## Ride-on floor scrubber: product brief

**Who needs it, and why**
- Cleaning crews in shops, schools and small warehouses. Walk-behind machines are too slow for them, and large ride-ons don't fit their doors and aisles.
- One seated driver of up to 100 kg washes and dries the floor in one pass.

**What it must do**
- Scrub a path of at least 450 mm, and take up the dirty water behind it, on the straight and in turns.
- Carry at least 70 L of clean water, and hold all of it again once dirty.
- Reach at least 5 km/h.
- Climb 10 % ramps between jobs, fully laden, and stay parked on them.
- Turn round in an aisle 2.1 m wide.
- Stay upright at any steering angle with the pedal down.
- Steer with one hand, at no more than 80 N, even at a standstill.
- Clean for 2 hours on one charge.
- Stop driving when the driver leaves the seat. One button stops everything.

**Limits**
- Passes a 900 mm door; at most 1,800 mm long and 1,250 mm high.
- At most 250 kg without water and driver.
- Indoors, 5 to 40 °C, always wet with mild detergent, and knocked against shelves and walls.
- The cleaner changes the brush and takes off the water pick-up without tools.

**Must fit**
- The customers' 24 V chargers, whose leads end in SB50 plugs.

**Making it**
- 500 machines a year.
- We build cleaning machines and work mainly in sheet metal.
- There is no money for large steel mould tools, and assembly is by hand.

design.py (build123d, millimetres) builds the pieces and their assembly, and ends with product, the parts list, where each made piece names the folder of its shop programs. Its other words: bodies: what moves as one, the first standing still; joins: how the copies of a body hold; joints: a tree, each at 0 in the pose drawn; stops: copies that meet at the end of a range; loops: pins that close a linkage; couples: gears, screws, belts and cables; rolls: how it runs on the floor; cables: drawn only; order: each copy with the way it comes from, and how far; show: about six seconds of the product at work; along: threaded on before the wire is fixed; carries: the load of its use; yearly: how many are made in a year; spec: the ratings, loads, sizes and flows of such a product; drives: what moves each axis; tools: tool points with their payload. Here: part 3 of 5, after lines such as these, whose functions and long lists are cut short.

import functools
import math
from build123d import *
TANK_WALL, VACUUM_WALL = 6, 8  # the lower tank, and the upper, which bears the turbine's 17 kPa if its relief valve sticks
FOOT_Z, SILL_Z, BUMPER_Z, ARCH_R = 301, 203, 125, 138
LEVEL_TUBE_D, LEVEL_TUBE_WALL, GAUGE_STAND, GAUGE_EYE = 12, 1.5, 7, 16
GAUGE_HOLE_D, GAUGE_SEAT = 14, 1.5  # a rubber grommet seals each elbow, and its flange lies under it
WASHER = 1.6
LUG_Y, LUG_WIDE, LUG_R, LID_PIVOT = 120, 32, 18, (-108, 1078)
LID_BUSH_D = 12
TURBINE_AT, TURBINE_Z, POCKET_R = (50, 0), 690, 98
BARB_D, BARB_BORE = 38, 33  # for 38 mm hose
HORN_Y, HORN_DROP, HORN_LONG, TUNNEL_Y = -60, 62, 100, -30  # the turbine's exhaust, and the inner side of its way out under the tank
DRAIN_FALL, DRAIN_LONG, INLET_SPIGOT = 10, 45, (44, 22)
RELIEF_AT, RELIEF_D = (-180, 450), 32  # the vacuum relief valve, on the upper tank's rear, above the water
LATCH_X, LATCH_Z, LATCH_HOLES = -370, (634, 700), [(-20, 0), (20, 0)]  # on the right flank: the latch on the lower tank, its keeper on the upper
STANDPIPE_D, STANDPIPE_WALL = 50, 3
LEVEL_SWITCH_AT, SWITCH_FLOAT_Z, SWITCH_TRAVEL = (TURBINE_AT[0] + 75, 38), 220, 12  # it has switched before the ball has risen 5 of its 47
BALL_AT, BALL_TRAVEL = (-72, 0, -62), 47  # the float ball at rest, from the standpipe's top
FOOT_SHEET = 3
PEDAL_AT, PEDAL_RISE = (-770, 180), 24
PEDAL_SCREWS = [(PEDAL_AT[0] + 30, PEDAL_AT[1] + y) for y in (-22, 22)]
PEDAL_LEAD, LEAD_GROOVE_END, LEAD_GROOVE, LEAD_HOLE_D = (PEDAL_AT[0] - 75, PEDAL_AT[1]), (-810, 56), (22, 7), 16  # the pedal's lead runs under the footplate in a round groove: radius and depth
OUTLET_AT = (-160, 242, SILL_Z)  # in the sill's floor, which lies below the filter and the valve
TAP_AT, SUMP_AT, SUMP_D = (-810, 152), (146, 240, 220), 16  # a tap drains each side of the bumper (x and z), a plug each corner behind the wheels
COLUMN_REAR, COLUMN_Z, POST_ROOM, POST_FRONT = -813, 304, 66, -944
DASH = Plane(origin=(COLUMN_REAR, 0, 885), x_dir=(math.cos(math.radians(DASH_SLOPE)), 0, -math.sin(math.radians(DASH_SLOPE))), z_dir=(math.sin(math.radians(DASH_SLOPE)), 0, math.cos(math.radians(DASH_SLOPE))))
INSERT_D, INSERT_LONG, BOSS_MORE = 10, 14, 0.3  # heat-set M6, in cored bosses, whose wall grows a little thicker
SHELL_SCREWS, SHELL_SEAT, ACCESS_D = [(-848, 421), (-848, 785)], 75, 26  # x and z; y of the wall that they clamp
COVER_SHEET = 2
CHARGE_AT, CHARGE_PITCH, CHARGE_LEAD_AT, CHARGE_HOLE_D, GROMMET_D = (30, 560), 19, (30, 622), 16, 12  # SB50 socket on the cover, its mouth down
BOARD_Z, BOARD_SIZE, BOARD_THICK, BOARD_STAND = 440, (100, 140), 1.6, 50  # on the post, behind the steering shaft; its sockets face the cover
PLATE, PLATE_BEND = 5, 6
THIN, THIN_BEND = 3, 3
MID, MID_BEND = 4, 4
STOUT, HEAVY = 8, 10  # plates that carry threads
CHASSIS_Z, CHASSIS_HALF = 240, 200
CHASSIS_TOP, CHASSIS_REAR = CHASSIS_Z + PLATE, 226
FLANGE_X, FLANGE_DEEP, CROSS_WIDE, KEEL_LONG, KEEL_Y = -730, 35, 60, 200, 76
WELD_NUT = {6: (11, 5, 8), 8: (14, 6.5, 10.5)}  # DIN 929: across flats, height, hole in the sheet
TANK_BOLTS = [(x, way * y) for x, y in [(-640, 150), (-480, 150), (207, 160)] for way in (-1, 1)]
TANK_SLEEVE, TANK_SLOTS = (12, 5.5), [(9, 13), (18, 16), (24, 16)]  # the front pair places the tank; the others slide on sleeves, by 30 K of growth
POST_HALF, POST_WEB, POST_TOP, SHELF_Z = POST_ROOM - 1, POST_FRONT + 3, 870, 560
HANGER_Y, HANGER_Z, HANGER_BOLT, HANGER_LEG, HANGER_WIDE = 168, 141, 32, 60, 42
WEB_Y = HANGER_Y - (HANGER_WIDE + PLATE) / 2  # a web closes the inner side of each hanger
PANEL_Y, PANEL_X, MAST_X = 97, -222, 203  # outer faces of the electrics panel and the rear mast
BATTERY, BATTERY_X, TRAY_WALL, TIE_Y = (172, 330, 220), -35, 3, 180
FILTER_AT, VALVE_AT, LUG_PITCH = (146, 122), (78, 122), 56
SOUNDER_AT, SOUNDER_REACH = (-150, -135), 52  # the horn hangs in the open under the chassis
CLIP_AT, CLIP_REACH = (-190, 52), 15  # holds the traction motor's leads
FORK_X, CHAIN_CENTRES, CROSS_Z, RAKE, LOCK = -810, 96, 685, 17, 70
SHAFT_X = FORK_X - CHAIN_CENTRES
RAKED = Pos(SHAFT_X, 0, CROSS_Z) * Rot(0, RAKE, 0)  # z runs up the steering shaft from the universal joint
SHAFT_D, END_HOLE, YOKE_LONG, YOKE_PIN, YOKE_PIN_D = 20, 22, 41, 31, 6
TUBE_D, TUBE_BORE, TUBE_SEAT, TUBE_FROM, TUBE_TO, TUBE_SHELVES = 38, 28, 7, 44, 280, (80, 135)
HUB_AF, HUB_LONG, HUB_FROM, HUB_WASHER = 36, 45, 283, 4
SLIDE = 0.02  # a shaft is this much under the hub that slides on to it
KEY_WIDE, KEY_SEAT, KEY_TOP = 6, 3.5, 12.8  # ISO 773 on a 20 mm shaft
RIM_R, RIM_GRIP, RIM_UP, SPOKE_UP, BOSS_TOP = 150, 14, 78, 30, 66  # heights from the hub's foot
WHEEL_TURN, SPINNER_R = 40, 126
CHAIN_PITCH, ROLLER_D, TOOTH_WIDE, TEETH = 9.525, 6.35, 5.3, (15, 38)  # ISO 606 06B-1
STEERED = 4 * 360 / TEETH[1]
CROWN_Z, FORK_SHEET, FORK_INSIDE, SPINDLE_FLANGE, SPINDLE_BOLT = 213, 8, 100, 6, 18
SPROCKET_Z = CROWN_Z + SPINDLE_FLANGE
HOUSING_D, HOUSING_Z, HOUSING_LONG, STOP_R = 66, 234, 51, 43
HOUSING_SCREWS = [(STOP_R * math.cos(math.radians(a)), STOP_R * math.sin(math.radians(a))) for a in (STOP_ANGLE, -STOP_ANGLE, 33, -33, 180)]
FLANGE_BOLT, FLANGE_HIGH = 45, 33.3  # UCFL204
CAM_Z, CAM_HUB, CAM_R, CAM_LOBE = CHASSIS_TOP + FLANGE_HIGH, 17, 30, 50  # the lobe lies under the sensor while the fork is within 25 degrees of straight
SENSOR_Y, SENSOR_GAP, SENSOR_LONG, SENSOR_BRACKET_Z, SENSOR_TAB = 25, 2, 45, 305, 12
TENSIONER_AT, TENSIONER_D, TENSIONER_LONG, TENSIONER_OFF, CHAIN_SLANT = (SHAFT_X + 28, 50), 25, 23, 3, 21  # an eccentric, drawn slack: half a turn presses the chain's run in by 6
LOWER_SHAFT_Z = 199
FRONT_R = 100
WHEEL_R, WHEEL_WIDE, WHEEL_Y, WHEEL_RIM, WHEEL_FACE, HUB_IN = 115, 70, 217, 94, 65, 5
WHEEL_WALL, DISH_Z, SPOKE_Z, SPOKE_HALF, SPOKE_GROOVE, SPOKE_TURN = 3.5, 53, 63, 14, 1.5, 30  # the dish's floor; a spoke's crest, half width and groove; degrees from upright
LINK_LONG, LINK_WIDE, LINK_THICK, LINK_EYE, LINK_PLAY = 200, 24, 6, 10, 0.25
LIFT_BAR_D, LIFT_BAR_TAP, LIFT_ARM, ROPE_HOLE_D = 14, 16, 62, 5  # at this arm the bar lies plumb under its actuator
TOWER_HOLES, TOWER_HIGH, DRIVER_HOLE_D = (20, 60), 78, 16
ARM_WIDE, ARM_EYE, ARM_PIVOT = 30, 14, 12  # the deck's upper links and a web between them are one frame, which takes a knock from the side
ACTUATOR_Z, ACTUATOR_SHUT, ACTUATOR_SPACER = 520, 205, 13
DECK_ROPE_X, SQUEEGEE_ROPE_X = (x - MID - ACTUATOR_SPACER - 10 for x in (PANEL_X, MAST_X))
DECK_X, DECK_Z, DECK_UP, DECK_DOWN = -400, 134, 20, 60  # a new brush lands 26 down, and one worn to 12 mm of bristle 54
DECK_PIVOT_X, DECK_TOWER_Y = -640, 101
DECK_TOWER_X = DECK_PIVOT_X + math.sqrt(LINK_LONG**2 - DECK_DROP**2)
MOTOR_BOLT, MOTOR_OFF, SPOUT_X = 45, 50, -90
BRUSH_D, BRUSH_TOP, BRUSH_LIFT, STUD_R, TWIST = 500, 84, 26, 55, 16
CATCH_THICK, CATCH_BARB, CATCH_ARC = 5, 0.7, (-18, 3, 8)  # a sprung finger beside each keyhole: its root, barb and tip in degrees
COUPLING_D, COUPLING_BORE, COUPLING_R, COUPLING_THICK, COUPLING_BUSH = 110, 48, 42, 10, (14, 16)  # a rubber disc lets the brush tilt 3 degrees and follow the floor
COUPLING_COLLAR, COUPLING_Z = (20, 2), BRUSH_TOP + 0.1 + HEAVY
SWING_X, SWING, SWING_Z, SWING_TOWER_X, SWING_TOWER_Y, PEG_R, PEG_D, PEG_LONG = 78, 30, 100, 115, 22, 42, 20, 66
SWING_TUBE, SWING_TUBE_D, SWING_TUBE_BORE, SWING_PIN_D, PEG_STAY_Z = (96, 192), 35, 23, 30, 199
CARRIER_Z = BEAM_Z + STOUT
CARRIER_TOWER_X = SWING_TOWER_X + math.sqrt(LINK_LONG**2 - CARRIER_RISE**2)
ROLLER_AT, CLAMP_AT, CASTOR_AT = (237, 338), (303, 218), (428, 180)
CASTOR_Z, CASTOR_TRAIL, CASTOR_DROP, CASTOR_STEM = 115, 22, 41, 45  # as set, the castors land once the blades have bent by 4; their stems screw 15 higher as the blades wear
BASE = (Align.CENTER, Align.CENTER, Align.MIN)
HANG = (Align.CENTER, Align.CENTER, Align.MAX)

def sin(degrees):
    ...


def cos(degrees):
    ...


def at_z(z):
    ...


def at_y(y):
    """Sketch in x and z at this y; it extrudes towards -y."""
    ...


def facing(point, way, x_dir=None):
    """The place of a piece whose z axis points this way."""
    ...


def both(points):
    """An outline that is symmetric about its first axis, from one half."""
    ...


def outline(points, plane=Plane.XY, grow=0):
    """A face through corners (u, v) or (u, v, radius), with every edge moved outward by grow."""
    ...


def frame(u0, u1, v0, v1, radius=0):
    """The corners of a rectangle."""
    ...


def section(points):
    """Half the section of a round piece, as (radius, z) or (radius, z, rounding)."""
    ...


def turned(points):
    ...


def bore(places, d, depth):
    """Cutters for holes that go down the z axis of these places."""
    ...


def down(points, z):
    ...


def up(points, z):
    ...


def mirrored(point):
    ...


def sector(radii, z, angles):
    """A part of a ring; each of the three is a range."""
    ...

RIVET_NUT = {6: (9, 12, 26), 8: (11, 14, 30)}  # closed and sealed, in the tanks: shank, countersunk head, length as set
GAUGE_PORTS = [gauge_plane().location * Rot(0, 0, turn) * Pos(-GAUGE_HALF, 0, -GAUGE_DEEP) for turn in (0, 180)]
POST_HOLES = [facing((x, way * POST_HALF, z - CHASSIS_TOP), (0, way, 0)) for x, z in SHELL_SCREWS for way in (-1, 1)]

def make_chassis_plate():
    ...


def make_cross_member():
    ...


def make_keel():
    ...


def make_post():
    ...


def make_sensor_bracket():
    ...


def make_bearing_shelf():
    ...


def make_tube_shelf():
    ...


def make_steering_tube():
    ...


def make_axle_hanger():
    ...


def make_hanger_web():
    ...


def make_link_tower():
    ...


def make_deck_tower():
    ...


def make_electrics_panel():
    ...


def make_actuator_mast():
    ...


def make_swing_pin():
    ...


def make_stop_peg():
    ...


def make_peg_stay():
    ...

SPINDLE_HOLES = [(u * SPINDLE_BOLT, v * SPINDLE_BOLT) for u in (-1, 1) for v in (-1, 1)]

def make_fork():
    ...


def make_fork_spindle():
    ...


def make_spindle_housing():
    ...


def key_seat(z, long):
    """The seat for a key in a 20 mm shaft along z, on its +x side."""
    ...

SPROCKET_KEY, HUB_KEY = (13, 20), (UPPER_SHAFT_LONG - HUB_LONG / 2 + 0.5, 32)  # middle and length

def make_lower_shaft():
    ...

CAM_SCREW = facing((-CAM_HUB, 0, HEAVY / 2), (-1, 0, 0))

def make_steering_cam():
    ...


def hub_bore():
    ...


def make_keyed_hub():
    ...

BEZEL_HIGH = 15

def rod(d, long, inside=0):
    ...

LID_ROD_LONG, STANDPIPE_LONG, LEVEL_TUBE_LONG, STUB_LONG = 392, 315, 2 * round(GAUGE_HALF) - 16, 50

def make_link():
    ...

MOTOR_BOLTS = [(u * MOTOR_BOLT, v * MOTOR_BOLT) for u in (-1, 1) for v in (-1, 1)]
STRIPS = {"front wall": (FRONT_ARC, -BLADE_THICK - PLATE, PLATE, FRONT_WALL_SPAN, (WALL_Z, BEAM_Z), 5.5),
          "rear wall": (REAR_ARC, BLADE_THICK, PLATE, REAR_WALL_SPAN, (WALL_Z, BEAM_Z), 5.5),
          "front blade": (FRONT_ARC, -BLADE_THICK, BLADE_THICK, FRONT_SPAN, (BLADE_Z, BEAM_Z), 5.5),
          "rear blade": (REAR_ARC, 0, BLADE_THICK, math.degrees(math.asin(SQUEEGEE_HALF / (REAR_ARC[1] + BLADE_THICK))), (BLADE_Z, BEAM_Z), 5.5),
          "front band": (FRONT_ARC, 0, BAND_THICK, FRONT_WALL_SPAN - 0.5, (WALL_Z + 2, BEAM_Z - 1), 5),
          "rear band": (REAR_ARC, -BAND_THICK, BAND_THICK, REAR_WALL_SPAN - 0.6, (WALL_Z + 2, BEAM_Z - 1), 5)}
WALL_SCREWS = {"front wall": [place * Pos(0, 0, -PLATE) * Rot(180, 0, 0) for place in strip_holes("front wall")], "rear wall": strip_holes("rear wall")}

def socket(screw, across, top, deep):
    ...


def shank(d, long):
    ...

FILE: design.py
HEX_KEY, HEX_FLATS = {3: 2.5, 4: 3, 5: 4, 6: 5, 8: 6}, {3: 5.5, 5: 8, 6: 10, 8: 13, 10: 16, 20: 30}


@functools.cache
def make_cap_screw(d, long):  # ISO 4762
    r = {3: 2.75, 4: 3.5, 5: 4.25, 6: 5, 8: 6.5}[d]
    return socket(turned([(0, d), (r - d / 10, d), (r, 0.9 * d), (r, 0), *shank(d, long)]), HEX_KEY[d], d, 0.55 * d)


@functools.cache
def make_button_screw(d, long):  # ISO 7380
    r, high, key = {4: (3.8, 2.2, 2.5), 5: (4.75, 2.75, 3), 6: (5.25, 3.3, 4), 8: (7, 4.4, 5)}[d]
    return socket(turned([(0, high), (0.55 * r, high, r / 3), (r, 0.15 * high), (r, 0), *shank(d, long)]), key, high, 0.6 * high)


@functools.cache
def make_hex_bolt(d, long):  # ISO 4017 and ISO 4014
    with BuildPart() as bolt:
        with BuildSketch():
            RegularPolygon(HEX_FLATS[d] / 2, 6, major_radius=False)
        extrude(amount={6: 4, 8: 5.3, 10: 6.4, 20: 12.5}[d])
        revolve(section([(0, 0), *shank(d, long)]), Axis.Z)
    return bolt.part


@functools.cache
def make_lock_nut(d):  # ISO 7040
    high, whole = {3: (2.4, 4), 5: (4.7, 6.2), 6: (5.2, 7), 8: (6.8, 9.2), 10: (8.4, 11.4), 20: (18, 24)}[d]
    with BuildPart() as nut:
        with BuildSketch():
            RegularPolygon(HEX_FLATS[d] / 2, 6, major_radius=False)
        extrude(amount=high)
        with Locations((0, 0, high)):
            Cone(0.47 * HEX_FLATS[d], 0.4 * HEX_FLATS[d], whole - high, align=BASE)
        Cylinder(d / 2, whole, align=BASE, mode=Mode.SUBTRACT)
    return nut.part


def make_weld_nut(d):  # DIN 929
    flats, high, hole = WELD_NUT[d]
    with BuildPart() as nut:
        with BuildSketch():
            RegularPolygon(flats / 2, 6, major_radius=False)
        extrude(amount=high)
        Cylinder(hole / 2 - 0.1, 1, align=HANG)
        Cylinder(d / 2, 3 * high, mode=Mode.SUBTRACT)
    return nut.part


def make_shoulder_screw():  # ISO 7379, 8 x 10, M6
    return socket(turned([(0, 15.5), (6, 15.5), (6.5, 15), (6.5, 10), (4, 10), (4, 0), (2.3, 0), (2.3, -2), (3, -2.6), *shank(6, 11)[1:]]), 4, 15.5, 3.3)


def make_deck_pivot():  # ISO 7379, 12 x 12, M10
    return socket(turned([(0, 21), (8.2, 21), (9, 20.2), (9, ARM_PIVOT), (6, ARM_PIVOT), (6, 0), (3.85, 0), (3.85, -2.6), (5, -3.7), *shank(10, 16)[1:]]), 6, 21, 4.9)


def make_standoff():  # hexagon spacer M3, male and female
    with BuildPart() as standoff:
        with BuildSketch():
            RegularPolygon(HEX_FLATS[3] / 2, 6, major_radius=False)
        extrude(amount=BOARD_STAND)
        revolve(section([(0, 0), *shank(3, 5)]), Axis.Z)
        add(bore([Pos(0, 0, BOARD_STAND)], 3, 8), mode=Mode.SUBTRACT)
    return standoff.part


@functools.cache
def make_countersunk_screw(d, long):  # ISO 10642
    return socket(turned([(0, 0), (1.12 * d, 0), (d / 2, -0.62 * d), *shank(d, long)[1:]]), d / 2 + 0.5, 0, 0.375 * d)


def make_clinch_stud():  # M5 x 18
    return turned([(0, 0), (2.5, 0), (2.5, 17.4), (1.9, 18), (0, 18)])


def make_set_screw(long, d=6):  # ISO 4026
    return socket(turned([(0, 0), (d / 2, 0), (d / 2, 1 - long), (d / 2 - 1, -long), (0, -long)]), d / 2, 0, 2)


def make_sensor_nut():  # ISO 4035 M12 x 1
    with BuildPart() as nut:
        with BuildSketch():
            RegularPolygon(9, 6, major_radius=False)
            Circle(6, mode=Mode.SUBTRACT)
        extrude(amount=6)
    return nut.part


@functools.cache
def make_rivet_nut(d, wall):
    """As set: its neck has folded to a collar behind the wall, and a sealant lies under its head.."""
    (shank_d, head, long), neck = RIVET_NUT[d], d / 2 + 0.6
    r, collar = shank_d / 2, 0.675 * shank_d
    return turned([(neck, 0), (head / 2, 0), (r, r - head / 2), (r, -wall), (collar, -wall), (collar, -wall - 2), (r, -wall - 2), (r, -long, 1), (0, -long),
                   (0, 1.5 - long), (d / 2, 1.5 - long), (d / 2, -wall - 3), (neck, -wall - 3)])


def make_insert():
    return turned([(3, 0), (INSERT_D / 2, 0), (INSERT_D / 2, -INSERT_LONG), (3, -INSERT_LONG)])


def make_small_insert():  # M4 x 8
    return turned(frame(2, 2.5, -8, 0))


def make_screw_cap():
    return turned([(0, 8.5), (7, 8.5, 6), (10.5, 3), (10.5, 0), (9.2, 0), (9.2, WASHER), (5.25, WASHER), (5.25, 5.2), (0, 5.2)])


def make_hole_plug():
    return turned([(0, -2), (4, -2, 3), (6, -6), (11, -6), (11.5, 0), (ACCESS_D / 2 + 0.4, 0), (ACCESS_D / 2 + 0.4, -8), (0, -8)])


def make_sump_plug():
    r = SUMP_D / 2
    return turned([(0, 3), (r + 4, 3, 1), (r + 4, 0), (r + 1, 0), (r + 1, -TANK_WALL), (r + 1.4, -7), (r - 1, -11), (0, -11)])


def make_edge_trim(opening, thick):
    with BuildPart() as trim:  # lines an opening in a sheet from z = 0 up
        extrude(outline(frame(*opening), grow=0.2), thick)
        for z in (-2, thick):
            extrude(outline(frame(*opening), at_z(z), 5), 2)
        extrude(outline(frame(*opening), at_z(-2), -2), thick + 4, mode=Mode.SUBTRACT)
    return trim.part


def make_grommet(thick, hole=GROMMET_D, inside=8):
    r = hole / 2  # its barb passes a sheet that lies under z = 0
    return turned([(inside / 2, 2), (r + 2, 2, 1), (r + 2, 0), (r + 0.2, 0), (r + 0.2, -thick), (r + 0.7, -thick - 0.2), (r - 1, -thick - 3), (inside / 2, -thick - 3)])


def make_cable_clip(inside=15, reach=CLIP_REACH, hole=5.3):
    r = inside / 2 + 1.5
    with BuildPart() as clip:  # hangs under z = 0
        with Locations((0, 0, -r)):
            Cylinder(r, 12, rotation=(0, 90, 0))
        extrude(outline(frame(-6, 6, 0, reach + 6, 2)), -4)
        with Locations((0, 0, -r)):
            Cylinder(inside / 2, 12, rotation=(0, 90, 0), mode=Mode.SUBTRACT)
        add(bore([Pos(0, reach, 0)], hole, 5), mode=Mode.SUBTRACT)
    return clip.part


def make_lid_bush():
    return turned([(4.2, 2.5), (9, 2.5), (9, 0), (LID_BUSH_D / 2, 0), (LID_BUSH_D / 2, -LUG_WIDE), (4.2, -LUG_WIDE)])


def make_flanged_bush(d, outside, long, flange, thick):
    return turned([(d / 2 + 0.03, 0), (flange / 2, 0), (flange / 2, thick), (outside / 2, thick), (outside / 2, long), (d / 2 + 0.03, long)])


def make_key(z, long):
    return key_seat(z, long)


def make_bearing_ring(size, inner):
    d, shoulder, outside, wide = {6205: (25, 33.6, 52, 15), 6804: (20, 23.8, 32, 7)}[size]
    return rod(shoulder, wide, d) if inner else rod(outside, wide, shoulder + 0.2)


def make_star_knob(stud):
    with BuildPart() as knob:
        with BuildSketch(at_z(10)) as star:
            Circle(25)
            with PolarLocations(27, 4, 45):
                Circle(13, mode=Mode.SUBTRACT)
            fillet(star.vertices(), 3)
        extrude(amount=16)
        fillet(knob.faces().sort_by(Axis.Z)[-1].edges(), 2)
        Cone(9, 11, 10, align=BASE)
        Cylinder(4, stud or 26, align=HANG if stud else BASE, mode=Mode.ADD if stud else Mode.SUBTRACT)
    return knob.part


def make_eye_bolt():
    with BuildPart() as bolt:
        revolve(section([(0, 6), (10, 6), (10, 0), *shank(8, 13)]), Axis.Z)
        with Locations((0, 0, 19)):
            Torus(13, 4, rotation=(90, 0, 0))
    return bolt.part


# ---- Bought steering parts
def pitch_radius(teeth):
    return CHAIN_PITCH / 2 / sin(180 / teeth)


def sprocket_teeth(teeth, first):
    r = pitch_radius(teeth)
    with BuildPart() as teeth_ring:
        with BuildSketch():
            Circle(r + 2)
            with PolarLocations(r, teeth, first):
                Circle(ROLLER_D / 2 + 0.1, mode=Mode.SUBTRACT)
                Polygon((-1, -2.9), (3, -4.6), (3, 4.6), (-1, 2.9), align=None, mode=Mode.SUBTRACT)
        extrude(amount=TOOTH_WIDE)
    return teeth_ring.part


def make_small_sprocket():
    with BuildPart() as sprocket:
        add(sprocket_teeth(TEETH[0], 180))
        Cylinder(17, 25 - TOOTH_WIDE, align=HANG)
        Cylinder(SHAFT_D / 2, 60, mode=Mode.SUBTRACT)
        extrude(outline(frame(0, KEY_TOP, -KEY_WIDE / 2, KEY_WIDE / 2)), 30, both=True, mode=Mode.SUBTRACT)
        add(bore([facing((0, 17, -12), (0, 1, 0))], 6, 9), mode=Mode.SUBTRACT)
    return sprocket.part


def make_large_sprocket():
    with BuildPart() as sprocket:
        add(sprocket_teeth(TEETH[1], 0))
        add(bore([Pos(0, 0, 6)], 32.1, 7) + bore(down(SPINDLE_HOLES, 6), 9, 7) + bore([Pos(STOP_R, 0, 6)], 8, 7), mode=Mode.SUBTRACT)
    return sprocket.part


def make_chain():
    small = [Vector(-pitch_radius(TEETH[0]), 0).rotate(Axis.Z, k * 360 / TEETH[0]) for k in range(-3, 4)]
    large = [Vector(CHAIN_CENTRES, 0) + Vector(pitch_radius(TEETH[1]), 0).rotate(Axis.Z, k * 360 / TEETH[1]) for k in range(-12, 13)]
    run = lambda a, b: [a + (b - a) * (k / 9) for k in range(1, 9)]
    pins = small + run(small[-1], large[0]) + large + run(large[-1], small[0])
    links = [Location((a + b) / 2, math.degrees(math.atan2(b.Y - a.Y, b.X - a.X))) for a, b in zip(pins, pins[1:] + pins[:1])]
    with BuildPart() as chain:
        for first, z in ((0, 2.9), (0, -4.2), (1, 4.2), (1, -5.3)):  # inner and outer plates
            with BuildSketch(at_z(z)):
                with Locations(*links[first::2]):
                    SlotCenterToCenter(CHAIN_PITCH, 8.2 - 0.6 * first)
            extrude(amount=1.3 - 0.2 * first)
        with Locations(*pins):
            Cylinder(ROLLER_D / 2, 6)
    return chain.part


def make_flange_bearing_housing():
    with BuildPart() as housing:  # UCFL204, with its outer ring
        with BuildSketch():
            with Locations((0, -FLANGE_BOLT), (0, FLANGE_BOLT)):
                Circle(11.5)
            Circle(30)
            make_hull()
        extrude(amount=12)
        Cylinder(29, 25.5, align=BASE)
        add(bore([Pos(0, 0, 26)], 28.4, 27) + bore(down(mirrored((0, FLANGE_BOLT)), 12), 12, 13), mode=Mode.SUBTRACT)
    return housing.part


def make_flange_bearing_ring():
    with BuildPart() as ring:
        revolve(section(frame(SHAFT_D / 2, 14.1, 2.3, FLANGE_HIGH)), Axis.Z)
        add(bore([facing((14.1, 0, 29.2), (1, 0, 0))], 6, 6), mode=Mode.SUBTRACT)
    return ring.part


def make_joint_yoke(ears):
    with BuildPart() as yoke:  # its ears lie on x (0) or on y (90)
        Cylinder(18, YOKE_LONG + 8, align=BASE)
        with Locations((0, 0, -8)):
            Cylinder(18, 8, align=BASE)
        with BuildPart(mode=Mode.INTERSECT):
            with Locations((0, 0, 19)):
                Box(40, 40, YOKE_LONG - 19, align=BASE)
            for way in (-1, 1):
                extrude(outline([(-8, 20), (-8, -8, 8), (8, -8, 8), (8, 20)], Plane(origin=(way * 14 * cos(ears), way * 14 * sin(ears), 0), x_dir=(-sin(ears), cos(ears), 0), z_dir=(cos(ears), sin(ears), 0))), 4, both=True)
        add(bore([Pos(0, 0, YOKE_LONG)], SHAFT_D, 21) + bore([facing((18, 0, YOKE_PIN), (1, 0, 0))], 6, 37) + bore([Rot(0, 0, ears) * facing((18, 0, 0), (1, 0, 0))], 8.1, 37), mode=Mode.SUBTRACT)
    return yoke.part


def make_joint_cross():
    with BuildPart() as cross:
        Box(14, 14, 12)
        for turn in ((90, 0, 0), (0, 90, 0)):
            Cylinder(4, 34, rotation=turn)
            Cylinder(5.5, 19.8, rotation=turn)
    return cross.part


def make_front_wheel():
    return turned([(17, -29), (28, -29), (30, -4), (82, -4), (84, -24), (89, -24), (89, 24), (84, 24), (82, 4), (30, 4), (28, 29), (17, 29)])


def make_front_tyre():
    return turned([(89, -25), (FRONT_R, -25, 6), (FRONT_R, 25, 6), (89, 25)])


def make_tube_sleeve():
    ribs = [(TUBE_D / 2 + 1 + 1.5 * (k % 2), 2.5 * k) for k in range(23)]
    return turned([(TUBE_D / 2 - 0.5, 0), *ribs, (TUBE_D / 2 - 0.5, ribs[-1][1])])


SPOKE_RUN = (RIM_R - HUB_AF / 2, RIM_UP - SPOKE_UP)
SPOKE_SLOPE = math.degrees(math.atan2(SPOKE_RUN[1], SPOKE_RUN[0]))


def make_steering_wheel():
    with BuildPart() as wheel:
        grip = both([(RIM_GRIP + 1, RIM_GRIP, RIM_GRIP), (5.5 - RIM_GRIP, RIM_GRIP, 10), (-RIM_GRIP - 1, 3.5, 0)])
        revolve(section([(RIM_R + out, RIM_UP + high, radius) for high, out, radius in grip]), Axis.Z)
        revolve(section([(0, 0), (33, 0, 5), (43, BOSS_TOP, 2), (28, BOSS_TOP), (27, HUB_LONG), (0, HUB_LONG)]), Axis.Z)
        with PolarLocations(HUB_AF / 2, 3, 30):
            with Locations(Pos(0, 0, SPOKE_UP) * Rot(0, 90 - SPOKE_SLOPE, 0) * Pos(0, 0, 13)):
                Cone(12, 9.5, math.hypot(*SPOKE_RUN) - 14, align=BASE)
        with Locations((0, 0, RIM_UP - RIM_GRIP - 22.6)):
            with PolarLocations(RIM_R, 30, 6):
                Cylinder(24, 24, rotation=(0, 90, 0), mode=Mode.SUBTRACT)  # finger grips
        Cylinder(HUB_AF / 2, HUB_LONG, align=BASE, mode=Mode.SUBTRACT)
    return wheel.part


def make_steering_hub():
    with BuildPart() as hub:
        Cylinder(HUB_AF / 2, HUB_LONG, align=BASE)
        add(hub_bore(), mode=Mode.SUBTRACT)
    return hub.part


def make_spinner_knob():
    with BuildPart() as knob:  # its clamp grips a spoke
        revolve(section([(0, 4), (7, 4), (9, 28), (15, 33), (24, 44, 6), (24, 70, 13), (0, 74)]), Axis.Z)
        Cylinder(12.5, 16, rotation=(0, 90 - SPOKE_SLOPE, 0))
        Cylinder(9.9, 40, rotation=(0, 90 - SPOKE_SLOPE, 0), mode=Mode.SUBTRACT)
        split(bisect_by=Plane(origin=(0, 0, -6), z_dir=(-sin(SPOKE_SLOPE), 0, cos(SPOKE_SLOPE))))
    return knob.part


# ---- Bought drives
MOTOR_AXIS = (-55, 62)  # the traction motor, from the axle


def along_y(points, x=0, z=0):
    """A round body of (radius, y) about an axis along y."""
    return Pos(x, 0, z) * Rot(-90, 0, 0) * turned(points)

def make_transaxle_case():
    with BuildPart() as case:
        with BuildSketch(at_y(-72)):
            Circle(62)
            with Locations(MOTOR_AXIS):
                Circle(53)
            make_hull()
        extrude(amount=58)
        fillet(case.faces().sort_by(Axis.Y)[0].edges(), 8)
        add(along_y([(0, -212), (24, -212), (24, -192), (20, -190), (20, -72), (29, -72), (20, -30), (20, 190), (24, 192), (24, 212), (0, 212)]))
        with Locations(*down(mirrored((0, HANGER_Y)), HANGER_Z - WHEEL_R)):
            Box(90, 36, 10, align=HANG)
        add(bore(down([(u * HANGER_BOLT, v * HANGER_Y) for u in (-1, 1) for v in (-1, 1)], HANGER_Z - WHEEL_R), 11, 11), mode=Mode.SUBTRACT)
        add(bore([facing((0, way * 212, 0), (0, way, 0)) for way in (-1, 1)], 25.1, 70), mode=Mode.SUBTRACT)
    return case.part


def make_traction_motor():
    return along_y([(0, -72), (52, -72), (52, -62), (50, -62), (50, 58), (52, 58), (52, 75, 4), (0, 75)], *MOTOR_AXIS)


def make_traction_brake():
    with BuildPart() as brake:
        add(along_y([(0, 75), (40, 75), (40, 110, 4), (0, 110)], *MOTOR_AXIS))
        with Locations((MOTOR_AXIS[0], 100, MOTOR_AXIS[1] - 38)):
            Box(12, 4, 50, align=HANG)  # release lever
    return brake.part


def keyed_shaft(root):
    """An output shaft: 25 mm up to its shoulder at z = 0, then 20 mm with a key seat and an M8 hole."""
    end, r = HUB_LONG - 1, (SHAFT_D - SLIDE) / 2
    with BuildPart() as shaft:
        revolve(section([(0, -root), (12.5, -root), (12.5, 0), (r, 0), (r, end - 1), (9, end), (4, end), (4, end - 22), (0, end - 22)]), Axis.Z)
        add(key_seat(end / 2, 32), mode=Mode.SUBTRACT)
    return shaft.part


def make_half_shaft():
    return keyed_shaft(79)


def make_brush_shaft():
    return keyed_shaft(46)


def make_brush_gearbox():
    with BuildPart() as box:
        extrude(outline(both([(-60, 60, 16), (MOTOR_OFF + 60, 60, 58)])), 50)
        fillet(box.faces().sort_by(Axis.Z)[-1].edges(), 4)
        Cylinder(25, PLATE, align=HANG)  # pilot
        add(bore(up(MOTOR_BOLTS, 0), 8, 18) + bore(up([(0, 0)], -PLATE), 25.1, 44), mode=Mode.SUBTRACT)
    return box.part


def make_brush_motor():
    return turned([(0, 50), (55, 50), (55, 62), (53, 62), (53, 226), (55, 226), (55, 256, 8), (20, 256), (18, 262), (0, 262)])


def make_brush_disc():
    with BuildPart() as disc:
        revolve(section([(30, 0), (74, 0), (78, -6), (104, -6), (110, 0), (BRUSH_D / 2 - 12, -2, 5), (BRUSH_D / 2 - 12, -18), (30, -18)]), Axis.Z)
        with PolarLocations(-SPOUT_X, 12):
            Cylinder(7, 40, mode=Mode.SUBTRACT)  # water holes
        for z, wide, deep in ((0, 8.2, 18), (-9.7, 14, 9)):  # three keyholes for the drive studs
            with BuildSketch(at_z(z)):
                with PolarLocations(0, 3):
                    add(Face(Wire([Edge.make_circle(STUD_R, start_angle=0, end_angle=TWIST)]).offset_2d(wide / 2)))
            extrude(amount=-deep, mode=Mode.SUBTRACT)
        with PolarLocations(STUD_R, 3, TWIST):
            Cylinder(7.2, 40, mode=Mode.SUBTRACT)
        # Each stud clicks past the barb of a finger, which takes 4 N m in all to undo
        (root, barb, tip), inner = CATCH_ARC, STUD_R + 4.1
        outer = inner + CATCH_THICK
        with PolarLocations(0, 3):
            for radii, z, angles in (((inner - 1.5, inner), (-18, 0), (root, 0)), ((outer, outer + 1.5), (-18, 0), (root, tip)),
                                     ((inner - 1.5, outer + 1.5), (-18, -9.7), (root, tip)), ((inner - 1.5, outer + 1.5), (-18, 0), (tip, tip + 1.5))):
                add(sector(radii, z, angles), mode=Mode.SUBTRACT)
        with PolarLocations(STUD_R + 6 - CATCH_BARB, 3, barb):
            Cylinder(2, 9.7, align=HANG)
    return disc.part


def make_bristles():
    low = BRUSH_LIFT - BRUSH_TOP
    with BuildPart() as bristles:
        revolve(section([(130, -18), (BRUSH_D / 2 - 16, -18), (BRUSH_D / 2, low), (130, low)]), Axis.Z)
        with Locations((0, 0, -21)):
            with PolarLocations(190, 36):
                Box(140, 5, 50, align=HANG, mode=Mode.SUBTRACT)  # between the rows of tufts
    return bristles.part


def make_actuator():
    with BuildPart() as housing:  # the rear pin is the origin, along y; the rod points to +z
        extrude(outline(frame(-60, 22, -22, 22, 22), at_z(14)), 30)
        extrude(outline([(-10, 15), (-10, -10, 10), (10, -10, 10), (10, 15)], Plane.XZ), 10, both=True)
        revolve(section([(0, 44), (16.5, 44), (16.5, 174), (18, 174), (18, 188), (0, 188)]), Axis.Z)
        with Locations((-38, 0, 44)):
            Cylinder(17, 58, align=BASE)
        add(bore([Pos(0, 0, 188)], 20.3, 146) + bore([facing((0, 10, 0), (0, 1, 0))], 6.4, 21), mode=Mode.SUBTRACT)
    return housing.part


def make_actuator_rod():
    with BuildPart() as ram:
        revolve(section([(0, 44), (10, 44), (10, ACTUATOR_SHUT + 8), (8, ACTUATOR_SHUT + 10), (0, ACTUATOR_SHUT + 10)]), Axis.Z)
        add(bore([facing((0, 10, ACTUATOR_SHUT), (0, 1, 0))], 6.4, 21), mode=Mode.SUBTRACT)
    return ram.part


def make_turbine():
    horn = facing((0, HORN_Y, -HORN_DROP), (1, 0, 0))
    with BuildPart() as turbine:  # hangs from z = 0, its inlet up; the fan's air leaves by a tangential horn
        revolve(section([(0, -7), (72.5, -7, 6), (72.5, -84, 6), (46, -84), (46, -150), (40, -170, 6), (0, -170)]), Axis.Z)
        add(horn * Pos(0, 0, -2) * rod(BARB_D, HORN_LONG + 2))
        revolve(section([(0, 0), (24, 0), (24, -10), (70, -10), (70, -80), (5.1, -80), (5.1, -130), (0, -130)]), Axis.Z, mode=Mode.SUBTRACT)
        add(horn * rod(BARB_BORE, HORN_LONG), mode=Mode.SUBTRACT)
        with PolarLocations(80, 3):
            with Locations((0, 0, -9)):
                Box(24, 16, 7, align=HANG)
            with Locations((4, 0, 0)):
                Cylinder(7, 16, align=HANG)
                Cylinder(3.3, 16, align=HANG, mode=Mode.SUBTRACT)
    return turbine.part


def make_turbine_fan():
    with BuildPart() as fan:  # three stages on the motor's shaft
        revolve(section([(0, -14), (5, -14), (5, -130), (0, -130)]), Axis.Z)
        for z in (-28, -46, -64):
            with Locations((0, 0, z)):
                Cylinder(62, 1.5, align=HANG)
                with PolarLocations(42, 7):
                    with Locations(Rot(0, 0, 50)):
                        Box(44, 1, 9, align=BASE)
    return fan.part


# ---- Bought water parts
def make_float_valve():
    cage = BALL_AT[0]
    with BuildPart() as valve:  # the ball's seat lies level with the standpipe's top
        extrude(outline(frame(cage - 30, 30, -30, 30, 30)), 42)
        Cylinder(30, 20, align=HANG)
        with Locations((cage, 0, 0)):
            Cylinder(30, 90, align=HANG)
            Cylinder(27, 87, align=HANG, mode=Mode.SUBTRACT)
        with Locations((cage, 0, -45)):
            with PolarLocations(28, 8):
                Box(10, 9, 70, mode=Mode.SUBTRACT)  # cage
        extrude(outline(frame(cage - 24, 24, -24, 24, 24), at_z(6)), 32, mode=Mode.SUBTRACT)
        add(bore(up([(0, 0)], -20), STANDPIPE_D - 0.08, 20) + bore(up([(0, 0), (cage, 0)], 0), 40, 10), mode=Mode.SUBTRACT)
    return valve.part


def make_float_ball():
    with BuildPart() as ball:
        Sphere(25)
    return ball.part


def make_level_switch():
    low, high = SWITCH_FLOAT_Z, SWITCH_FLOAT_Z + 26 + SWITCH_TRAVEL
    return turned([(0, -14), (5, -14), (5, VACUUM_WALL + 2), (9, VACUUM_WALL + 2), (9, 14), (4, 14), (4, low - 2), (7, low - 2), (7, low), (4, low), (4, high), (7, high), (7, high + 2), (0, high + 2)])


def make_switch_float():
    return turned([(4.3, 0), (13, 0, 4), (13, 26, 4), (4.3, 26)])


def elbow(spigot, stand, barb, reach, inside, deep=10, flange=2):
    """A hose elbow: its spigot goes down into a wall at z = 0, its barb points to +x."""
    r = spigot / 2
    with BuildPart() as fitting:
        revolve(section([(0, -deep), (r, -deep), (r, 0), (r + 2, 0), (r + 2, stand + barb / 2 + 2, 3), (0, stand + barb / 2 + 2)]), Axis.Z)
        Cylinder(r + flange, 3, align=BASE)
        with Locations(facing((0, 0, stand), (1, 0, 0))):
            Cylinder(barb / 2, reach, align=BASE)
            Cylinder(inside / 2, reach, align=BASE, mode=Mode.SUBTRACT)
        add(bore(up([(0, 0)], -deep), inside + 1, stand + deep + 1 + inside / 2), mode=Mode.SUBTRACT)
    return fitting.part


def make_gauge_elbow():
    return elbow(10, GAUGE_STAND, 9.08, 22, 5, 12)


def make_gauge_grommet():
    r = GAUGE_HOLE_D / 2  # squeezed between the port and the elbow's spigot
    return turned([(4.8, GAUGE_SEAT), (r + 2, GAUGE_SEAT), (r + 2, 0), (r + 0.3, 0), (r + 0.3, -TANK_WALL), (r + 0.5, -TANK_WALL - 0.4), (r - 0.5, -9), (4.8, -9)])


def make_ear_clip():
    r = LEVEL_TUBE_D / 2
    with BuildPart() as clip:
        Cylinder(r + 0.6, 6)
        with Locations((r + 1, 0)):
            Box(3, 4, 6)
        Cylinder(r, 6, mode=Mode.SUBTRACT)
    return clip.part


def make_drain_tap():
    with BuildPart() as tap:
        revolve(section([(0, 16), (6, 16), (6, -TANK_WALL), (SUMP_D / 2, -TANK_WALL), (SUMP_D / 2, 0), (9, 0), (9, 12), (11, 14), (11, 34), (6.5, 36), (6.5, 54), (4.5, 54), (4.5, 32), (0, 32)]), Axis.Z)
        with BuildSketch():  # its welding flange
            SlotOverall(48, 26)
            Circle(SUMP_D / 2, mode=Mode.SUBTRACT)
        extrude(amount=3)
        with Locations((0, 0, 24)):
            Cylinder(5, 17, rotation=(-90, 0, 0), align=BASE)
        with Locations((0, 19, 24)):
            Box(36, 4, 10)
    return tap.part


def make_outlet_elbow():
    return elbow(16, 28, 13, 34, 9, flange=6)


def make_tank_elbow():
    return elbow(INLET_SPIGOT[0], 32, BARB_D, 60, BARB_BORE, INLET_SPIGOT[1], 6)


def make_drain_spigot():
    with BuildPart() as spigot:  # its barb falls away from the tank's floor
        Cylinder(BARB_D / 2, VACUUM_WALL, align=HANG)
        Cylinder(BARB_D / 2 + 6, 6, align=BASE)
        with Locations(Pos(0, 0, 3) * Rot(DRAIN_FALL, 0, 0)):
            Cylinder(BARB_D / 2, DRAIN_LONG - 3, align=BASE)
        with Locations(Pos(0, 0, 3) * Rot(DRAIN_FALL, 0, 0) * Pos(0, 0, -20)):
            Cylinder(BARB_BORE / 2, DRAIN_LONG + 20, align=BASE, mode=Mode.SUBTRACT)
    return spigot.part


def make_relief_valve():
    r = RELIEF_D / 2  # its disc is drawn shut
    return turned([(0, 2), (r - 2, 2), (r - 2, 12), (r + 2, 12), (r + 2, 3), (r + 6, 3), (r + 6, 0), (r, 0), (r, -VACUUM_WALL), (r - 2, -VACUUM_WALL), (r - 2, 0), (0, 0)])


def make_inlet_strainer():
    near = INLET_SPIGOT[1]
    with BuildPart() as basket:  # stops the jet, catches lint, and lets the water down on the side away from the float
        extrude(outline(frame(-26, 26, -26, 150, 8), at_z(-near)), -40)
        with Locations((0, 0, -VACUUM_WALL - 2)):
            Cylinder(INLET_SPIGOT[0] / 2 + 2.5, near - VACUUM_WALL - 2, align=HANG)
        extrude(outline(frame(-24, 24, -24, 148, 6), at_z(-near - 2)), -36, mode=Mode.SUBTRACT)
        add(bore([Pos(0, 0, 0)], INLET_SPIGOT[0] - 0.08, INLET_SPIGOT[1]) + bore([Pos(0, 0, 0)], BARB_D, near + 3), mode=Mode.SUBTRACT)
        with Locations((25, 96, -near - 20)):
            with GridLocations(0, 6, 1, 15):
                Box(4, 3, 30, mode=Mode.SUBTRACT)
        with Locations((0, 149, -near - 20)):
            with GridLocations(6, 0, 6, 1):
                Box(3, 4, 30, mode=Mode.SUBTRACT)
    return basket.part


def make_spout():
    return turned([(4.5, -14), (8, -14), (8, 0), (11, 0), (11, 7), (6.5, 7), (6.5, 28), (4.5, 28)])


def make_drain_cap():
    with BuildPart() as cap:  # the drain hose's plugged end, in its clip
        extrude(outline(frame(-12, 12, -60, 10, 5)), 4)
        with Locations((0, -50, 25)):
            Cylinder(22, 64, rotation=(90, 0, 0))
        add(bore([Pos(0, 0, 4)], 6.6, 5), mode=Mode.SUBTRACT)
    return cap.part


def hung_fitting(body):
    """A valve body that hangs by two lugs under z = 0, with a hose barb along x at each end."""
    with BuildPart() as fitting:
        extrude(outline(frame(-10, 10, -LUG_PITCH / 2 - 6, LUG_PITCH / 2 + 6, 6)), -4)
        revolve(section(body), Axis.Z)
        with Locations((0, 0, -20)):
            Cylinder(6.5, 58, rotation=(0, 90, 0))
            Cylinder(4.5, 58, rotation=(0, 90, 0), mode=Mode.SUBTRACT)
        add(bore(down(mirrored((0, LUG_PITCH / 2)), 0), 5.5, 5), mode=Mode.SUBTRACT)
    return fitting.part


def make_water_filter():
    return hung_fitting([(0, -1), (20, -1), (20, -32), (22, -32), (22, -42), (19, -42), (18, -82, 6), (0, -82)])


def make_water_valve():
    return hung_fitting([(0, -1), (15, -1), (15, -32), (17, -32), (17, -66, 3), (0, -66)])


def make_castor_head():
    return turned([(0, CASTOR_STEM), (4, CASTOR_STEM), (4, 0), (18, 0), (18, -4), (6, -4), (6, -12), (0, -12)])


def make_castor_fork():
    with BuildPart() as fork:
        extrude(outline([(-16, -4.2), (18, -4.2), (CASTOR_TRAIL + 8, -CASTOR_DROP - 7, 6), (CASTOR_TRAIL - 8, -CASTOR_DROP - 7, 6), (-16, -16, 6)], Plane.XZ), 13, both=True)
        with Locations((0, 0, -12.2)):
            Box(80, 22, 50, align=HANG, mode=Mode.SUBTRACT)
        with Locations((CASTOR_TRAIL, 0, -CASTOR_DROP)):
            Cylinder(3, 30, rotation=(90, 0, 0))
        Cylinder(6.1, 30, mode=Mode.SUBTRACT)
    return fork.part


def make_castor_wheel():
    return turned([(3.1, -10.8), (8, -10.8), (9, -9), (25, -9, 5), (25, 9, 5), (9, 9), (8, 10.8), (3.1, 10.8)])


def make_tank_latch():
    with BuildPart() as latch:  # drawn open, its lever down, which leaves the tank free to tilt
        extrude(outline(frame(-28, 28, -12, 12, 4)), 4)
        extrude(outline(frame(-10, 10, -80, 8, 3), at_z(3)), 5)
        add(bore(down(LATCH_HOLES, 4), 6.6, 5), mode=Mode.SUBTRACT)
    return latch.part


def make_latch_keeper():
    with BuildPart() as keeper:  # its lip points up, and the latch's loop pulls down on it
        extrude(outline(frame(-28, 28, -12, 12, 4)), 4)
        extrude(outline([(-6, 3), (2, 3), (2, 7), (8, 7), (8, 10), (-6, 10)], Plane.YZ), 10, both=True)
        add(bore(down(LATCH_HOLES, 4), 6.6, 5), mode=Mode.SUBTRACT)
    return keeper.part


# ---- Bought electrics
POSTS = mirrored((-45, 135))  # minus, plus


def make_battery():
    with BuildPart() as battery:
        extrude(outline(frame(-BATTERY[0] / 2, BATTERY[0] / 2, -BATTERY[1] / 2, BATTERY[1] / 2, 8)), BATTERY[2])
        fillet(battery.faces().sort_by(Axis.Z)[0].edges(), 4)
        with Locations(*down(POSTS, BATTERY[2])):
            Cylinder(10, 8, align=BASE)
            Cylinder(4, 18, align=BASE)
    return battery.part


def panel_unit(wide, long, high, pitch, studs):
    """A box on a foot with two screw holes along y, and terminal studs on its top.."""
    with BuildPart() as unit:
        extrude(outline(frame(-wide / 2, wide / 2, -pitch / 2 - 6, pitch / 2 + 6, 4)), 3)
        extrude(outline(frame(-wide / 2, wide / 2, -long / 2, long / 2, 4), at_z(3)), high - 3)
        with Locations(*down(studs, high)):
            Cylinder(3, 9, align=BASE)
        add(bore(down(mirrored((0, pitch / 2)), 3), 4.5, 4), mode=Mode.SUBTRACT)
    return unit.part


def make_drive_controller():
    return panel_unit(79, 118, 42, 132, [(-24, -45 + 30 * k) for k in range(4)])


def make_contactor():
    return panel_unit(38, 46, 44, 58, [(0, -12), (0, 12)])


def make_breaker():
    return panel_unit(30, 44, 24, 58, [(0, -12), (0, 12)])


def make_terminal_strip():
    return panel_unit(44, 46, 22, 58, [(u * 14, v * 14) for u in (-1, 0, 1) for v in (-1, 0, 1)])


def make_charge_socket():
    with BuildPart() as plug:  # SB50
        extrude(outline(frame(-18.2, 18.2, -24, 24, 1)), 16)
        extrude(outline(frame(-16, 16, 2, 14), at_y(-24)), -16, mode=Mode.SUBTRACT)
        add(bore(down([(way * CHARGE_PITCH / 2, 0) for way in (-1, 1)], 16), 3.6, 17), mode=Mode.SUBTRACT)
    return plug.part


def make_ring_nut(d):
    with BuildPart() as nut:
        with BuildSketch():
            RegularPolygon(0.5 * d + 2.5, 8, major_radius=False)
            Circle(d / 2, mode=Mode.SUBTRACT)
        extrude(amount=-4)
    return nut.part


def panel_switch(hole, head, deep):
    """A round switch in a 2 mm panel whose face is z = 0: its head's section, and its body's depth."""
    return turned([*head, (hole / 2, 0), (hole / 2, -deep), (0, -deep)])


def make_key_switch():
    with BuildPart() as switch:
        add(panel_switch(22, [(0, 9), (13, 9, 2), (14, 0)], 42))
        extrude(outline([(-4, 8), (4, 8), (4, 18), (12, 24, 4), (9, 42, 7), (-9, 42, 7), (-12, 24, 4), (-4, 18)], Plane.XZ), 1.2, both=True)
        add(bore([facing((0, 2, 35), (0, 1, 0))], 6, 4), mode=Mode.SUBTRACT)
        with Locations(Pos(0, 0, 32.6) * Rot(0, -35, 0) * Pos(0, 0, -12)):
            Torus(12, 0.9, rotation=(0, 90, 0))
    return switch.part


def make_horn_button():
    return panel_switch(16, [(0, 7), (7, 7, 2), (7, 3), (9.5, 3), (9.5, 0)], 24)


def make_emergency_stop():
    return panel_switch(22, [(0, 34), (20, 32, 5), (20, 22), (11, 20), (11, 10), (15, 10), (15, 0)], 44)


def make_direction_stalk():
    return panel_switch(12, [(0, 78), (10, 78, 5), (10, 30), (6, 24), (6, 6), (10, 6), (10, 0)], 20)


def make_flow_knob():
    with BuildPart() as knob:
        add(panel_switch(10, [(0, 32), (8, 32), (8, 0)], 18))
        with BuildSketch(at_z(30)) as star:
            Circle(20)
            with PolarLocations(22, 4):
                Circle(9, mode=Mode.SUBTRACT)
            fillet(star.vertices(), 2)
        extrude(amount=16)
    return knob.part


def snap_in(wide, long, high, deep):
    """A unit that snaps into a rectangular cut-out.."""
    with BuildPart() as unit:
        Box(wide + 2, long + 2, 2, align=BASE)
        Box(wide - 3, long - 3, high, align=BASE)
        Box(wide + 0.06, long + 0.06, deep, align=HANG)
    return unit.part


def make_rocker():
    return snap_in(19.2, 13, 5, 18)


def make_meter():
    return snap_in(24, 46, 3, 26)


def make_headlamp():
    with BuildPart() as lamp:
        extrude(outline(frame(-70, 70, -20, 20, 6)), BEZEL_HIGH - 2.5)
        extrude(outline(frame(-65.8, 65.8, -15.8, 15.8, 5)), BEZEL_HIGH - 1)
        with Locations((0, 0, BEZEL_HIGH - 1)):
            with GridLocations(19, 14, 6, 2):
                Cone(2, 6, 5, align=HANG, mode=Mode.SUBTRACT)  # reflector cups
    return lamp.part


def make_turn_sensor():
    return turned([(0, 0), (6, 0), (6, SENSOR_LONG - 8), (5, SENSOR_LONG - 8), (5, SENSOR_LONG, 1), (0, SENSOR_LONG)])


def make_horn():
    with BuildPart() as horn:  # hangs by its spring strap under z = 0, and sounds downward
        extrude(outline(frame(-SOUNDER_REACH - 10, 10, -10, 10, 9)), -4)
        with Locations((-SOUNDER_REACH, 0)):
            add(turned([(0, -4), (14, -4), (22, -18), (36, -20), (36, -27), (30, -29), (8, -33), (0, -33)]))
        add(bore([Pos(0, 0, 0)], 5.5, 5), mode=Mode.SUBTRACT)
    return horn.part


def make_seat_switch():
    return rod(60, 4)


PEDAL_PIN = 18


def make_pedal_base():
    with BuildPart() as base:
        extrude(outline(frame(-130, 40, -34, 34, 8)), 4)
        for y in (-28, 28):
            extrude(outline([(-14, 4), (14, 4), (7, PEDAL_PIN + 7, 6), (-7, PEDAL_PIN + 7, 6)], at_y(y)), 2, both=True)
        with Locations((0, 0, PEDAL_PIN)):
            Cylinder(3, 60, rotation=(90, 0, 0))
        extrude(outline([(-120, 4), (-60, 4), (-66, 22, 4), (-120, 30, 4)], Plane.XZ), 20, both=True)  # Hall sensor, idle switch and return spring
        with Locations(Vector(PEDAL_LEAD) - Vector(PEDAL_AT)):
            Cylinder(5, FOOT_SHEET, align=HANG)  # the lead's gland
        add(bore(down([(x - PEDAL_AT[0], y - PEDAL_AT[1]) for x, y in PEDAL_SCREWS], 4), 6.6, 5), mode=Mode.SUBTRACT)
    return base.part


def make_pedal_treadle():
    with BuildPart() as treadle:
        extrude(outline(frame(-200, 6, -36, 36, 14), at_z(10)), 6)
        with Locations((-100, 0, 16)):
            with GridLocations(18, 0, 10, 1):
                Box(6, 60, 2, align=BASE)
        extrude(outline([(-9, 11), (-7, -7, 6), (7, -7, 6), (6, 11)], Plane.XZ), 25.7, both=True)
        Cylinder(3.1, 60, rotation=(90, 0, 0), mode=Mode.SUBTRACT)
    return treadle.part


# ---- Places
AXLE = [facing((0, way * WHEEL_Y, WHEEL_R), (0, way, 0), (sin(SPOKE_TURN), 0, cos(SPOKE_TURN))) for way in (-1, 1)]
HOUSING = Pos(FORK_X, 0, 0)
FORK = HOUSING * Rot(0, 0, STEERED)
FRONT_AXLE = FORK * facing((0, 0, FRONT_R), (0, 1, 0))
DECK = Pos(DECK_X, 0, 0)
BRUSH_HUB = Pos(DECK_X, 0, DECK_Z - PLATE - 3) * Rot(180, 0, 0)
WHEEL = RAKED * Pos(0, 0, HUB_FROM) * Rot(0, 0, WHEEL_TURN)
UPPER_SHAFT = RAKED * Pos(0, 0, 21)
COVER = facing((COLUMN_REAR, 0, 0), (1, 0, 0), (0, 1, 0))
COVER_FACE = COVER * Pos(0, 0, COVER_SHEET)
DASH_FACE = DASH.location * Pos(0, 0, COVER_SHEET)
BOARD = facing((POST_WEB + THIN + BOARD_STAND, 0, BOARD_Z), (1, 0, 0), (0, 1, 0))
PANEL = facing((0, PANEL_Y - MID, 0), (0, -1, 0), (1, 0, 0))
CHARGE = COVER_FACE * Pos(CHARGE_AT)
POST_NUTS = [Pos(0, 0, CHASSIS_TOP) * place * Pos(0, 0, -THIN) * Rot(180, 0, 0) for place in POST_HOLES]
BATTERIES = [Pos(BATTERY_X, 0, CHASSIS_TOP + TRAY_WALL) * Rot(0, 0, turn) * Pos(-BATTERY[0] / 2, 0, 0) for turn in (0, 180)]
ACTUATORS = [facing((x, 0, ACTUATOR_Z), (0, 0, -1), (0, 1, 0)) for x in (DECK_ROPE_X, SQUEEGEE_ROPE_X)]
FLANGE_BEARINGS = [Pos(SHAFT_X, 0, z) for z in (CHASSIS_TOP, SHELF_Z + PLATE)]
PEDAL = Pos(*PEDAL_AT, FOOT_Z + FOOT_SHEET)
FLOAT = Pos(*TURBINE_AT, TURBINE_Z + STANDPIPE_LONG) * Rot(0, 0, 90)
BATTERY_TOP = CHASSIS_TOP + TRAY_WALL + BATTERY[2]
CASTORS = down(mirrored(CASTOR_AT), CASTOR_Z)
CAM = Pos(SHAFT_X, 0, CAM_Z) * Rot(0, 0, 90 + STEERED * TEETH[1] / TEETH[0])
TENSIONER = Pos(*TENSIONER_AT, CHASSIS_Z - TENSIONER_LONG) * Rot(0, 0, CHAIN_SLANT - 90)
SENSOR = Pos(SHAFT_X, SENSOR_Y, CAM_Z + HEAVY + SENSOR_GAP)
OUTLET = facing(OUTLET_AT, (0, 0, -1), (sin(15), -cos(15), 0))
EXHAUST = facing((TURBINE_AT[0] + HORN_LONG, TURBINE_AT[1] + HORN_Y, TURBINE_Z - HORN_DROP), (1, 0, 0))
HANGER_BOLTS = [(u * HANGER_BOLT, v * HANGER_Y) for u in (-1, 1) for v in (-1, 1)]
GAUGE_ELBOWS = [place * Pos(0, 0, GAUGE_SEAT) for place in GAUGE_PORTS]
TANK_SEATS = up(TANK_BOLTS[:2], CHASSIS_Z) + up(TANK_BOLTS[2:], CHASSIS_TOP - TANK_SLEEVE[1])
DISC_TOP = COUPLING_Z + COUPLING_BUSH[1]
BANDS = [Pos(STRIPS[name][0][0], 0, 0) * place for name, places in WALL_SCREWS.items() for place in places]


def parallelogram(x0, z0, x1, z1, tower_y):
    """For each of four links, upper left first: its two pivots on the towers' outer faces, and the way out."""
    y, step = tower_y + HEAVY / 2, TOWER_HOLES[1] - TOWER_HOLES[0]
    return [(Vector(x0, way * y, z0 - drop), Vector(x1, way * y, z1 - drop), Vector(0, way, 0)) for drop in (0, step) for way in (-1, 1)]


DECK_LINKS = parallelogram(DECK_PIVOT_X, CHASSIS_Z - TOWER_HOLES[0], DECK_TOWER_X, DECK_Z + TOWER_HOLES[1], DECK_TOWER_Y)
SQUEEGEE_LINKS = parallelogram(SWING_TOWER_X, SWING_Z + PLATE + TOWER_HOLES[1], CARRIER_TOWER_X, CARRIER_Z + PLATE + TOWER_HOLES[1], SWING_TOWER_Y)
DECK_PIVOTS, PIVOTS = ([facing(point, out) for *ends, out in links for point in ends] for links in (DECK_LINKS, SQUEEGEE_LINKS))
ARM_RUN = DECK_LINKS[0][1] - DECK_LINKS[0][0]
ARM_WEB = Plane(origin=(DECK_PIVOT_X, 0, DECK_LINKS[0][0].Z), x_dir=ARM_RUN, z_dir=ARM_RUN.cross(Vector(0, 1, 0))).offset(-STOUT / 2).location
LIFT_BAR = Vector(SWING_TOWER_X, 0, SQUEEGEE_LINKS[0][0].Z) + (SQUEEGEE_LINKS[0][1] - SQUEEGEE_LINKS[0][0]) * (LIFT_ARM / LINK_LONG)


HUBS = [AXLE[0] * Pos(0, 0, HUB_IN), AXLE[1] * Pos(0, 0, HUB_IN), BRUSH_HUB, WHEEL]

if __name__ == "__main__":
    tower, deck_tower, link, large_washer = make_link_tower(), make_deck_tower(), make_link(), rod(18, WASHER, 6.4)
    insert, screw_cap, hub = make_insert(), make_screw_cap(), make_keyed_hub()
    pivot_screw, pivot_bush = make_shoulder_screw(), make_flanged_bush(8, 10, 10 - 2 * LINK_PLAY, 15, 1)
    stud_knob, contactor, breaker = make_star_knob(15), make_contactor(), make_breaker()
    assembly = Compound(children=[
        Pos(0, 0, CHASSIS_Z) * make_chassis_plate(),  # Chassis plate-1
        Pos(FLANGE_X + CROSS_WIDE / 2, 0, CHASSIS_Z - FLANGE_DEEP) * make_cross_member(),  # Cross member-1
        *[facing((FLANGE_X, y - STOUT / 2, CHASSIS_Z), (0, 1, 0), (1, 0, 0)) * make_keel() for y in (-KEEL_Y, KEEL_Y)],  # Keel
        Pos(0, 0, CHASSIS_TOP) * make_post(),  # Post-1
        *[place * make_weld_nut(6) for place in POST_NUTS],  # Weld nut M6
        Pos(SHAFT_X, 0, SHELF_Z) * make_bearing_shelf(),  # Bearing shelf-1
        Pos(SHAFT_X, SENSOR_Y, SENSOR_BRACKET_Z) * make_sensor_bracket(),  # Sensor bracket-1
        *[RAKED * Pos(0, 0, s) * make_tube_shelf() for s in TUBE_SHELVES],  # Tube shelf
        RAKED * Pos(0, 0, TUBE_FROM) * make_steering_tube(),  # Steering tube-1
        *[Pos(0, y, HANGER_Z) * make_axle_hanger() for y in (-HANGER_Y, HANGER_Y)],  # Axle hanger
        *[Pos(0, y, HANGER_Z) * make_hanger_web() for y in (-WEB_Y, WEB_Y)],  # Hanger web
        *[place * deck_tower for place in up(mirrored((DECK_PIVOT_X, DECK_TOWER_Y)), CHASSIS_Z)],  # Deck tower
        *[place * deck_tower for place in down(mirrored((DECK_TOWER_X, DECK_TOWER_Y)), DECK_Z)],  # Deck tower
        *[place * tower for place in down(mirrored((SWING_TOWER_X, SWING_TOWER_Y)), SWING_Z + PLATE)],  # Link tower
        *[place * tower for place in down(mirrored((CARRIER_TOWER_X, SWING_TOWER_Y)), CARRIER_Z + PLATE)],  # Link tower
        Pos(0, 0, CHASSIS_TOP) * make_electrics_panel(),  # Electrics panel-1
        Pos(MAST_X, 0, CHASSIS_TOP) * make_actuator_mast(),  # Actuator mast-1
        Pos(SWING_X, 0, SWING_TUBE[0] - 1.8) * make_swing_pin(),  # Swing pin-1
        Pos(SWING_X - PEG_R, 0, CHASSIS_TOP - 0.5) * make_stop_peg(),  # Stop peg-1
        Pos(SWING_X, 0, PEG_STAY_Z) * make_peg_stay(),  # Peg stay-1

        HOUSING * Pos(0, 0, HOUSING_Z) * make_spindle_housing(),  # Spindle housing-1
        *[HOUSING * place * make_cap_screw(8, 20) for place in up(HOUSING_SCREWS[:2], HOUSING_Z)],  # Lock stop screw
        *[HOUSING * place * make_lock_nut(8) for place in down(HOUSING_SCREWS[:2], CHASSIS_TOP)],  # Lock stop nut
        *[HOUSING * place * rod(10, 1, 6.4) for place in down(HOUSING_SCREWS[2:], CHASSIS_TOP)],  # Housing washer
        *[HOUSING * place * make_cap_screw(6, 12) for place in down(HOUSING_SCREWS[2:], CHASSIS_TOP + 1)],  # Housing screw
        *[HOUSING * Pos(0, 0, z) * make_bearing_ring(6205, False) for z in (HOUSING_Z, HOUSING_Z + HOUSING_LONG - 15)],  # Spindle bearing outer
        *[HOUSING * Pos(0, 0, z) * make_bearing_ring(6205, True) for z in (HOUSING_Z, HOUSING_Z + HOUSING_LONG - 15)],  # Spindle bearing inner
        FORK * Pos(0, 0, HOUSING_Z + 15) * rod(32, HOUSING_LONG - 30, 25.2),  # Spindle sleeve-1
        FORK * Pos(0, 0, CROWN_Z) * make_fork_spindle(),  # Fork spindle-1
        FORK * Pos(0, 0, HOUSING_Z + HOUSING_LONG) * rod(30, 2, 8.4),  # Spindle washer-1
        FORK * Pos(0, 0, HOUSING_Z + HOUSING_LONG + 2) * make_hex_bolt(8, 16),  # Spindle bolt-1
        FORK * facing((0, 0, CROWN_Z), (-1, 0, 0), (0, -1, 0)) * make_fork(),  # Fork-1
        FORK * Pos(0, 0, SPROCKET_Z) * make_large_sprocket(),  # Large sprocket-1
        *[FORK * place * make_button_screw(8, 20) for place in down(SPINDLE_HOLES, SPROCKET_Z + TOOTH_WIDE)],  # Crown screw
        FORK * Pos(STOP_R, 0, SPROCKET_Z + TOOTH_WIDE) * make_cap_screw(8, 16),  # Lock dog-1
        FORK * Pos(STOP_R, 0, SPROCKET_Z) * Rot(180, 0, 0) * make_lock_nut(8),  # Lock dog nut-1
        FRONT_AXLE * make_front_wheel(),  # Front wheel-1
        FRONT_AXLE * make_front_tyre(),  # Front tyre-1
        FRONT_AXLE * Pos(0, 0, -30) * rod(33.9, 60, 20.05),  # Front wheel bearings-1
        *[FRONT_AXLE * Pos(0, 0, y) * rod(28, FORK_INSIDE / 2 - 30, 20.4) for y in (-FORK_INSIDE / 2, 30)],  # Axle spacer
        FRONT_AXLE * Pos(0, 0, FORK_INSIDE / 2 + FORK_SHEET) * make_hex_bolt(20, 140),  # Front axle-1
        FRONT_AXLE * Rot(180, 0, 0) * Pos(0, 0, FORK_INSIDE / 2 + FORK_SHEET) * make_lock_nut(20),  # Front axle nut-1
        *[place * make_flange_bearing_housing() for place in FLANGE_BEARINGS],  # Flange bearing
        *[place * make_flange_bearing_ring() for place in FLANGE_BEARINGS],  # Flange bearing ring
        *[place * facing((SHAFT_D / 2 + 5, 0, 29.2), (1, 0, 0)) * make_set_screw(5) for place in FLANGE_BEARINGS],  # Bearing set screw
        *[place * bolt * make_hex_bolt(10, 30) for place in FLANGE_BEARINGS for bolt in up(mirrored((0, FLANGE_BOLT)), -PLATE)],  # Bearing bolt
        *[place * nut * make_lock_nut(10) for place in FLANGE_BEARINGS for nut in down(mirrored((0, FLANGE_BOLT)), 12)],  # Bearing nut
        Pos(SHAFT_X, 0, LOWER_SHAFT_Z) * make_lower_shaft(),  # Lower shaft-1
        Pos(SHAFT_X, 0, LOWER_SHAFT_Z) * make_key(*SPROCKET_KEY),  # Sprocket key-1
        Pos(SHAFT_X, 0, SPROCKET_Z) * make_small_sprocket(),  # Small sprocket-1
        facing((SHAFT_X, SHAFT_D / 2 + 6, SPROCKET_Z - 12), (0, 1, 0)) * make_set_screw(6),  # Sprocket set screw-1
        Pos(SHAFT_X, 0, LOWER_SHAFT_Z - 2) * rod(30, 2, 8.4),  # Sprocket washer-1

        Pos(SHAFT_X, 0, LOWER_SHAFT_Z - 2) * Rot(180, 0, 0) * make_hex_bolt(8, 16),  # Sprocket bolt-1
        CAM * make_steering_cam(),  # Steering cam-1
        CAM * CAM_SCREW * Pos(0, 0, SHAFT_D / 2 + 6 - CAM_HUB) * make_set_screw(6, 5),  # Cam set screw-1
        SENSOR * make_turn_sensor(),  # Turn sensor-1
        *[Pos(SHAFT_X, SENSOR_Y, z) * make_sensor_nut() for z in (SENSOR_BRACKET_Z - 6, SENSOR_BRACKET_Z + PLATE)],  # Sensor nut
